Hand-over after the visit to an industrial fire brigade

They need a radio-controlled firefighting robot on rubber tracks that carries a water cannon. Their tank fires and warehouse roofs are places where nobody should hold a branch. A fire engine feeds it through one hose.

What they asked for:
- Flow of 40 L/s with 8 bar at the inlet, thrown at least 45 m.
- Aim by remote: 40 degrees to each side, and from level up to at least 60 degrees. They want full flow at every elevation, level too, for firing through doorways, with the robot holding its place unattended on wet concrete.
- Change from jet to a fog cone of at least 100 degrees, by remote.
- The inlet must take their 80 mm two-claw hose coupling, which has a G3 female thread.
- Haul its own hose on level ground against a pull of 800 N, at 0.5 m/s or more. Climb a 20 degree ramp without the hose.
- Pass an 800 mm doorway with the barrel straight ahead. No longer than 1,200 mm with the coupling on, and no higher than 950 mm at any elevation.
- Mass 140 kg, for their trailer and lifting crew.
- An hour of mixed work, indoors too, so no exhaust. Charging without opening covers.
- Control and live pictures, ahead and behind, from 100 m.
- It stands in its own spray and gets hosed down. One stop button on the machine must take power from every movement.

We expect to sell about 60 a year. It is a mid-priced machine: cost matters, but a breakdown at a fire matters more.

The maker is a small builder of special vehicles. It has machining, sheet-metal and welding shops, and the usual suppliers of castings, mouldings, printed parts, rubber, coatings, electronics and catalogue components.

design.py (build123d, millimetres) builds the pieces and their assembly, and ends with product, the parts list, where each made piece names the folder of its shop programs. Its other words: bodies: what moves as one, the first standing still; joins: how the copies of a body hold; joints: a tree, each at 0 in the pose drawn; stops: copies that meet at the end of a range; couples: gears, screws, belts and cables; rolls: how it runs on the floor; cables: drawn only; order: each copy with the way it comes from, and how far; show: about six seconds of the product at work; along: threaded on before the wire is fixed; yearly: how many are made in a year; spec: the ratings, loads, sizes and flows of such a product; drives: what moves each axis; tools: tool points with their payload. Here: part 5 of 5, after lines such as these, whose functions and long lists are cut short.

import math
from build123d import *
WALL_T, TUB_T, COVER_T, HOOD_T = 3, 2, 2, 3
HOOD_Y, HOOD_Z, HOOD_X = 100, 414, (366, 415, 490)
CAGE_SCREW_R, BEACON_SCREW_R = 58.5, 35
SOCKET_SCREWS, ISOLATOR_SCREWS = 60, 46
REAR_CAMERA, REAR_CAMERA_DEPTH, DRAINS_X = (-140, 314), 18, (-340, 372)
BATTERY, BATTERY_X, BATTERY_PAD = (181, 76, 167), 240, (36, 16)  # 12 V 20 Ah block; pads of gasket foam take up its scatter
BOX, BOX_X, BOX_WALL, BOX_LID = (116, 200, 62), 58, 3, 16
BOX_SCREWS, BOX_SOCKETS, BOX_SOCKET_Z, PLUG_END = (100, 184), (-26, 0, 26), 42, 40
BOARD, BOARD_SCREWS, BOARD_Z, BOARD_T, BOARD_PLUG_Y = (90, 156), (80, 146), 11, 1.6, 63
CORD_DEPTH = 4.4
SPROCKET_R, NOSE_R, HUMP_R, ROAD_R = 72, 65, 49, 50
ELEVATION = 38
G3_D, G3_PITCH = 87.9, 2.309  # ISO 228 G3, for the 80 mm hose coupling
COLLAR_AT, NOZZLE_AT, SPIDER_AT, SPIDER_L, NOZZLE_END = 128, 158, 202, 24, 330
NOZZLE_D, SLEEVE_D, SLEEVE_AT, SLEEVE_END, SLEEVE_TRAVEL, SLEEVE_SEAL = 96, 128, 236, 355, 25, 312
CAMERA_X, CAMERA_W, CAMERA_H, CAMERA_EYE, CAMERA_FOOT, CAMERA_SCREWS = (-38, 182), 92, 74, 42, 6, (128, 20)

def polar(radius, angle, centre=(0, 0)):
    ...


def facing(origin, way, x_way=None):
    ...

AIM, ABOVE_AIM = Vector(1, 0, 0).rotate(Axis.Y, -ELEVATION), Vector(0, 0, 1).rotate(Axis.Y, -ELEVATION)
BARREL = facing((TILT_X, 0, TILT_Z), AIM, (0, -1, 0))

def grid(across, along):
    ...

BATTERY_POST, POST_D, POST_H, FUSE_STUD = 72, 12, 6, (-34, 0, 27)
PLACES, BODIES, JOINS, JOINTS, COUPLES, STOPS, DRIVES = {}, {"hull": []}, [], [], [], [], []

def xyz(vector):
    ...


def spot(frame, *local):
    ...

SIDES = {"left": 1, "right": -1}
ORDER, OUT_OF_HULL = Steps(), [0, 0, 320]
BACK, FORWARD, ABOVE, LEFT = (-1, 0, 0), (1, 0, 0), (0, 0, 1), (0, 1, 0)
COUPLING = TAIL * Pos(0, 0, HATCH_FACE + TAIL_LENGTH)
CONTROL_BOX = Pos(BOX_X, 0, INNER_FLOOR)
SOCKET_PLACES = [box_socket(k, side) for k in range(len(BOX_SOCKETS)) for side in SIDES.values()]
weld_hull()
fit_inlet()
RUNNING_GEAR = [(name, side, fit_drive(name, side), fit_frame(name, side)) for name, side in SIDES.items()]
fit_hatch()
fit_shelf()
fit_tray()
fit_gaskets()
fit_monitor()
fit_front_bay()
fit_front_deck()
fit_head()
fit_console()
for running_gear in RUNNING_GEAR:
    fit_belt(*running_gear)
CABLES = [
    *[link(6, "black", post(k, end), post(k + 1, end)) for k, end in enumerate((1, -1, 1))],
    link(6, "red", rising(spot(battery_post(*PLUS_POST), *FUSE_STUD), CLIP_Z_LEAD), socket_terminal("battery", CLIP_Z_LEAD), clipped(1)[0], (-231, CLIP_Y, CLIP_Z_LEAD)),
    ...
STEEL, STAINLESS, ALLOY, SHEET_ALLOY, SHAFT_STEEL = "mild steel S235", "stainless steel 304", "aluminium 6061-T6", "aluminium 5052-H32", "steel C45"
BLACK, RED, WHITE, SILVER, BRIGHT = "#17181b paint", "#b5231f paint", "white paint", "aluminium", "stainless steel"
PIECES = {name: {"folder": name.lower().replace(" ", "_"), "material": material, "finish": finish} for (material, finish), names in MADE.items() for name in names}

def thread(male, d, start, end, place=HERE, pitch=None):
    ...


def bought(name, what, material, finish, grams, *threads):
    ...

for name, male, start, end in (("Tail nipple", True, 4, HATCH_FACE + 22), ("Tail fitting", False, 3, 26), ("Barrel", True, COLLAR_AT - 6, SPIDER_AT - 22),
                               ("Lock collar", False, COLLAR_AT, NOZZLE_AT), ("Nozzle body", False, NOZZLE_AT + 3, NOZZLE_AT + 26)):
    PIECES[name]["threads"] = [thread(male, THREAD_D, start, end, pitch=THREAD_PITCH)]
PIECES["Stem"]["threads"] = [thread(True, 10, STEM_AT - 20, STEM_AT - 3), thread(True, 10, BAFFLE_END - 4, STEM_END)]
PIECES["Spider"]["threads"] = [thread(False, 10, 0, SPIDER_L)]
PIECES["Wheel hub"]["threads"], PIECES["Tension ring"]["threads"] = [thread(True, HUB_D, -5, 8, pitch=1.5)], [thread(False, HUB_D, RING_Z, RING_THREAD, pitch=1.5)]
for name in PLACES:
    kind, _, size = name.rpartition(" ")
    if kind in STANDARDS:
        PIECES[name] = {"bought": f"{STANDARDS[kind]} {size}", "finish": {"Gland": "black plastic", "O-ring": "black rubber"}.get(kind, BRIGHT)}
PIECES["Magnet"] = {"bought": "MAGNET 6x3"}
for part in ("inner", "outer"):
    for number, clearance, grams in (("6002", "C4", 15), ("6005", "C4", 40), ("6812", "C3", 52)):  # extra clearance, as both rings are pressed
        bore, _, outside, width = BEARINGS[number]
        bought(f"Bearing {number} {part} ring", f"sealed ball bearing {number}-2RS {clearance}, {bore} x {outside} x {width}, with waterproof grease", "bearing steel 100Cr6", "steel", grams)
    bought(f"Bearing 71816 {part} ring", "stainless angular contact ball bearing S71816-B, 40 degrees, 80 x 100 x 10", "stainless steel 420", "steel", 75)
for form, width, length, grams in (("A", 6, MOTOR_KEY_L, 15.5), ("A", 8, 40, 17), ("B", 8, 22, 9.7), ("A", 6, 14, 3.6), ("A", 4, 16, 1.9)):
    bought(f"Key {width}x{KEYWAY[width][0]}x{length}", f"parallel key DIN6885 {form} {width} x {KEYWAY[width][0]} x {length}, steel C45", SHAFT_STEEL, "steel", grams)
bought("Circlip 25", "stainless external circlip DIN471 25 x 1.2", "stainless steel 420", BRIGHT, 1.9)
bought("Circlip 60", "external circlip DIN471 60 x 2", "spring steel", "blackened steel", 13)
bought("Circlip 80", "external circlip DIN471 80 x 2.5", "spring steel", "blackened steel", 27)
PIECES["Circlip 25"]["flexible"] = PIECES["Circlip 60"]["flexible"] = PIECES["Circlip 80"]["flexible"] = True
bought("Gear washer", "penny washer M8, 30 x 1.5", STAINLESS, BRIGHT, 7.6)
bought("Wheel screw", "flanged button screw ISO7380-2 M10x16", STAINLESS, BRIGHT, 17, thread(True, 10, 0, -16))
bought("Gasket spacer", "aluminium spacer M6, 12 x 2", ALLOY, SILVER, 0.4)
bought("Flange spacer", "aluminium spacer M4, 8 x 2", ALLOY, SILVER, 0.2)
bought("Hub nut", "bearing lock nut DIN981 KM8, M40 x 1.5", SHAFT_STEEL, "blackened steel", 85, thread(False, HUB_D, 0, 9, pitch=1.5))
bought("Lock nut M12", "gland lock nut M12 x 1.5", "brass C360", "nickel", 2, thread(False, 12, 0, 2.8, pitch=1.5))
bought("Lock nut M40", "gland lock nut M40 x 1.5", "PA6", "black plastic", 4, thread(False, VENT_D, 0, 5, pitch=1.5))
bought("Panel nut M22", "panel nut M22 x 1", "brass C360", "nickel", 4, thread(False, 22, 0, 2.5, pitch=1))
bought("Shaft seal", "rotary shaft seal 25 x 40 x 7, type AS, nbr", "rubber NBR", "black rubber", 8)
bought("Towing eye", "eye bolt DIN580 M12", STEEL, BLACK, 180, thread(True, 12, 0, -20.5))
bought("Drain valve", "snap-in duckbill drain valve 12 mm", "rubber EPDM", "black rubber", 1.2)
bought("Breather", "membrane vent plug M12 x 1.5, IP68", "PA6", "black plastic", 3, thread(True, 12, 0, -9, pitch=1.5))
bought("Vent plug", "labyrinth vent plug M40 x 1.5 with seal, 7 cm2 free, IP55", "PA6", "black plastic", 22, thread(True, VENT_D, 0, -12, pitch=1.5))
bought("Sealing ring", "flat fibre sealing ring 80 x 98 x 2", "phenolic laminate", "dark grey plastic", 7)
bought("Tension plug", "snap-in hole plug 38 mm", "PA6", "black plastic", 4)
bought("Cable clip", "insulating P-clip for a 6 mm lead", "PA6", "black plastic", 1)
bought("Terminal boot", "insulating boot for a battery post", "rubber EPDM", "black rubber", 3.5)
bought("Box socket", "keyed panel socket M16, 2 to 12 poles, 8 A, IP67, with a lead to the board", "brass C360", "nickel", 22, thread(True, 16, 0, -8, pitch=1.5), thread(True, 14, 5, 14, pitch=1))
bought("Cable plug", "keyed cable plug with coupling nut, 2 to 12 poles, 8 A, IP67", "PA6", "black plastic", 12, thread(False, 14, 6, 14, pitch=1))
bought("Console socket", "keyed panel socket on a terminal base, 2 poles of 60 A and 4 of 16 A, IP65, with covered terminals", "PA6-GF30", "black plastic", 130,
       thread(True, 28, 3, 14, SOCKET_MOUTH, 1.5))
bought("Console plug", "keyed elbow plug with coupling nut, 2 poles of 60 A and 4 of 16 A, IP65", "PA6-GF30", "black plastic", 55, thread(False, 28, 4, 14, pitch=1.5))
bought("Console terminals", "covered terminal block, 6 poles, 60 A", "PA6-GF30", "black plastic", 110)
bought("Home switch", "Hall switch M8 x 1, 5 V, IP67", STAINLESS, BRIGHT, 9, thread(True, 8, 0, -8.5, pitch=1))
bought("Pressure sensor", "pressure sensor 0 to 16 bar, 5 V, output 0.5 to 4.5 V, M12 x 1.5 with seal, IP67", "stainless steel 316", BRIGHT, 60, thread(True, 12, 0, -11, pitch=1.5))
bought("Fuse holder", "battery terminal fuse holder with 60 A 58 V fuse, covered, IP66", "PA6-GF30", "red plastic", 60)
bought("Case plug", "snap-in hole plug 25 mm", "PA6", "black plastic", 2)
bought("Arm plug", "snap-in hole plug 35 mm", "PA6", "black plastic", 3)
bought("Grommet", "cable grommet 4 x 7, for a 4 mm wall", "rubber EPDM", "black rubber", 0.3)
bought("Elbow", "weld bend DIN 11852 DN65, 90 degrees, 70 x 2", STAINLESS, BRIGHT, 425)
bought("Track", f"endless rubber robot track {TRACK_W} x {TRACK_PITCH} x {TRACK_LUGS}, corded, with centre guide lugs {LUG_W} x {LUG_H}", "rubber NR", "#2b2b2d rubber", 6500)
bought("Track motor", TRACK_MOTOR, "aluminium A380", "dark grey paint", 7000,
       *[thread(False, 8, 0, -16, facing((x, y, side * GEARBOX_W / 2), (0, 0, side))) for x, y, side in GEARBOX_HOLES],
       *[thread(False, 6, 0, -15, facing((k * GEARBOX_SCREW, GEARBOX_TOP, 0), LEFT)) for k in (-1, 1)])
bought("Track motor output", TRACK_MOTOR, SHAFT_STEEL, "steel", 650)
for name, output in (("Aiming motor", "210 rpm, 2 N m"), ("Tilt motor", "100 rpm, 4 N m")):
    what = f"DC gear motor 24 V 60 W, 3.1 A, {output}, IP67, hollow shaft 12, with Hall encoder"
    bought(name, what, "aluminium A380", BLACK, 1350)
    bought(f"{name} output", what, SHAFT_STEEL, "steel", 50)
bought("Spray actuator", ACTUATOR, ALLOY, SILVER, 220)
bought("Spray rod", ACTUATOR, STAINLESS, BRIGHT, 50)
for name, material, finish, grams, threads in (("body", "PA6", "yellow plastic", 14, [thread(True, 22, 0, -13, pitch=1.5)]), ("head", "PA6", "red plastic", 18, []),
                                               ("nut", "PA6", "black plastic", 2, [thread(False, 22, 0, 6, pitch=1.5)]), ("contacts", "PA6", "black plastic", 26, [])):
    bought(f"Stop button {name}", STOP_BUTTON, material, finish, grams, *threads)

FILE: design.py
for what, *parts in (
    ("infrared video camera 12 V 6 W in a weatherproof housing with sunshield",
     ("Camera", ALLOY, "#e4e2dc paint", 1150, *[thread(False, 6, 0, 11, Pos(CAMERA_SCREWS[0], k * CAMERA_SCREWS[1], -CAMERA_FOOT)) for k in (-1, 1)]), ("Camera window", "glass", "black glass", 12)),
    ("LED work lamp 24 V 24 W, IP67",
     ("Headlamp", "aluminium A380", BLACK, 620, *[thread(False, 6, 0, -13, facing((0, k * (HOOD_Y - HOOD_T), 0), (0, k, 0))) for k in (-1, 1)]), ("Headlamp lens", "PC", "white plastic", 38)),
    ("LED flashing beacon 12 V 5 W, amber, IP65",
     ("Beacon", "ABS", "black plastic", 170, *[thread(False, 4, 0, 9, Pos(*polar(BEACON_SCREW_R, 120 * k))) for k in range(3)]), ("Beacon dome", "PC", "#ff7a00 plastic", 110)),
    ("fire hose coupling 80 mm, two claws, G3 female, with gasket",
     ("Hose coupling", ALLOY, SILVER, 480, thread(False, G3_D, 0, 22, pitch=G3_PITCH)), ("Coupling ring", "PA6", "red plastic", 45)),
    ("die-cast enclosure 200 x 116 x 78, IP66",
     ("Control box", "aluminium A380", "grey paint", 680, *[thread(False, 3, BOARD_Z, BOARD_Z - 7, Pos(*at)) for at in grid(*BOARD_SCREWS)],
      *[thread(False, d, start, end, Pos(*at)) for at in grid(*BOX_SCREWS) for d, start, end in ((5, 0, 12), (4, BOX[2], BOX[2] - 12))],
      *[thread(False, 16, 0, -6, CONTROL_BOX.inverse() * place, 1.5) for place in SOCKET_PLACES]),
     ("Control box lid", "aluminium A380", "grey paint", 300)),
):
    for name, *data in parts:
        bought(name, what, *data)
bought("Radio antenna", "whip antenna 433 MHz on a bulkhead socket", "TPU", "black plastic", 55, thread(True, 12, 0, -12, pitch=1.5))
bought("Video antenna", "whip antenna 1.2 GHz on a bulkhead socket", "TPU", "black plastic", 35, thread(True, 12, 0, -12, pitch=1.5))
bought("Hull camera", "flush infrared reversing camera 12 V 1 W, picture 90 degrees high, IP68", "zinc", "black paint", 45, thread(True, 22, 0, 4 - REAR_CAMERA_DEPTH, pitch=1))
bought("Voltmeter", "round panel voltmeter 60 V, 22 mm, IP65", "PC", "black plastic", 20, thread(True, 22, 0, -18, pitch=1))
bought("Isolator", "battery isolator switch 48 V 100 A, IP66", "PA6-GF30", "black plastic", 150,
       *[thread(False, 4, -COVER_T, -COVER_T - 9, Pos(k * ISOLATOR_SCREWS / 2, 0)) for k in (-1, 1)])
bought("Charging socket", "panel socket 16 A with spring lid, IP67, for the 56.8 V lithium charger", "PA6", "#2a8fd8 plastic", 125)
bought("Battery", "lithium iron phosphate battery 12.8 V 20 Ah, 181 x 76 x 167, 40 A, 70 A for 30 s, with protection for four in series", "ABS", "dark grey plastic", 2600,
       *[thread(False, 5, POST_H, POST_H - 10, Pos(end * BATTERY_POST, 0, BATTERY[2])) for end in (-1, 1)])
bought("Terminal strip", "terminal strip, two decks of 6 poles, 10 A", "PA6", "white plastic", 22)
for name, what, finish, grams in (("Motor driver", "brushless motor driver 48 V 30 A, CAN, with brake output and undervoltage cut-off, potted", BLACK, 420),
                                  ("Converter 24 V", "DC converter 48 V to 24 V 12 A, potted", SILVER, 270), ("Converter 12 V", "DC converter 48 V to 12 V 3 A, potted", SILVER, 110),
                                  ("Contactor", "sealed DC contactor 48 V 80 A", "black plastic", 260), ("Blade fuse holder", "blade fuse holder with 10 A 58 V fuse", "black plastic", 15),
                                  ("Radio receiver", "radio control receiver 12 V 1 W, CAN", BLACK, 70), ("Video transmitter", "video transmitter 12 V 6 W, three inputs", SILVER, 85)):
    bought(name, what + ", IP65, with covered terminals", "PA6-GF30" if "plastic" in finish else ALLOY, finish, grams)


def tracks(distance):
    """The floor's run and the sprockets' angles for it."""
    return {"roll": distance, **{f"{name} sprocket": math.degrees(distance / (SPROCKET_R + CORD_DEPTH)) for name in SIDES}}


product = {
    "name": "Tracked fire-fighting robot with water monitor",
    "yearly": 60,
    "pieces": PIECES,
    "bodies": BODIES,
    "joins": JOINS,
    "joints": JOINTS,
    "stops": STOPS,
    "couples": COUPLES,
    "drives": DRIVES,
    "tools": [{"on": "Nozzle body-1", "at": spot(BARREL, 0, 0, NOZZLE_END), "payload_kg": 1.5}],  # the water that stands in head and nozzle
    "rolls": {"along": list(FORWARD), "wheels": []},
    # 48 V, 60 A peak: four batteries in series, the 60 A fuse on the plus post, isolator, contactor, two drivers. Each limits its track motor to 26 A, and has
    #   one cable to its phases, encoder and brake. Three 10 A fuses guard the charging socket; behind the isolator, the 12 V converter, voltmeter and coil; and
    #   behind the contactor, the 24 V converter. The stop button breaks the coil's lead: all five drives lose their supply, and the brakes close.
    # 24 V, 12 A: converter, control board. H-bridges of 4.9, 3.3 and 1.1 A drive the pan motor, and by the harness the tilt motor and the spray actuator. Encoders,
    #   home switches and the pressure sensor come back in the same cables. A switched output of 1 A feeds the headlamp.
    # 12 V, 3 A: converter; beacon, video transmitter, rear and nose cameras, the control board's logic, main camera (harness) and radio receiver (CAN cable).
    # Each of the control box's plugs has its own number of poles: headlamp and nose camera 5, 12 V and video 7 (three of them free), CAN 4, 24 V 6, pan 8, harness 12.
    # The console hangs on one plug of six poles: battery and switched plus, 60 A; charging plus, minus, and the stop button's two, 10 A.
    # Switched on, the board first raises the barrel to its home switch, 3 degrees short of the top stop, and only then homes pan: neither move adds to the recoil's push.
    # Recoil is 200 N a bar, and the water is shut at the pump, faster than the barrel can rise. So it stays at 35 degrees or more whatever the pressure, and a surge or the
    #   stop button finds it there: at 8 bar the tracks need a friction of 0.57, and nearly half of the weight's moment stays in hand.
    # It goes lower only on the command for travel and stowing, which needs a sensor that reads under 0.5 bar; the crew charges the hose once it reports 35 degrees again.
    #   The sensor's zero is 0.5 V. A broken lead reads 0 V or over 4.5 V, which counts as water and is reported.
    "cables": CABLES,
    "order": list(ORDER),
    "show": [
        {"light": True, "seconds": 0.3},
        {"move": {**tracks(400), "tilt": -ELEVATION}, "seconds": 1.5},
        {"move": {"tilt": 0}, "seconds": 0.7},
        {"move": {"pan": 40, "tilt": 10}, "seconds": 0.9},
        {"move": {"pan": -40, "tilt": 30, "spray": -SLEEVE_TRAVEL}, "seconds": 1.4},
        {"move": {**tracks(0), "pan": 0, "tilt": 0, "spray": 0}, "seconds": 1.5},
    ],
    "spec": {
        "size": [1030, 700, None], "grams": 140000,
        "volts": 48, "watts": 1000, "run_hours": 1,  # the hour is at half of that power
        "mates": [["Tail fitting-1", "G3"]],
        "loads": [{"in": "Barrel-1", "bar": 8}, {"on": "Nozzle body-1", "newtons": 1600, "way": xyz(-AIM), "at": spot(BARREL, 0, 0, NOZZLE_END)},
                  {"on": "Tail fitting-1", "newtons": 800, "way": list(BACK)}],
        "flows": [{"of": "water", "bar": 8, "in": spot(COUPLING, 0, 0, 50), "out": spot(BARREL, 40, 0, NOZZLE_END + 1.5), "bore": 36}],
    },
}
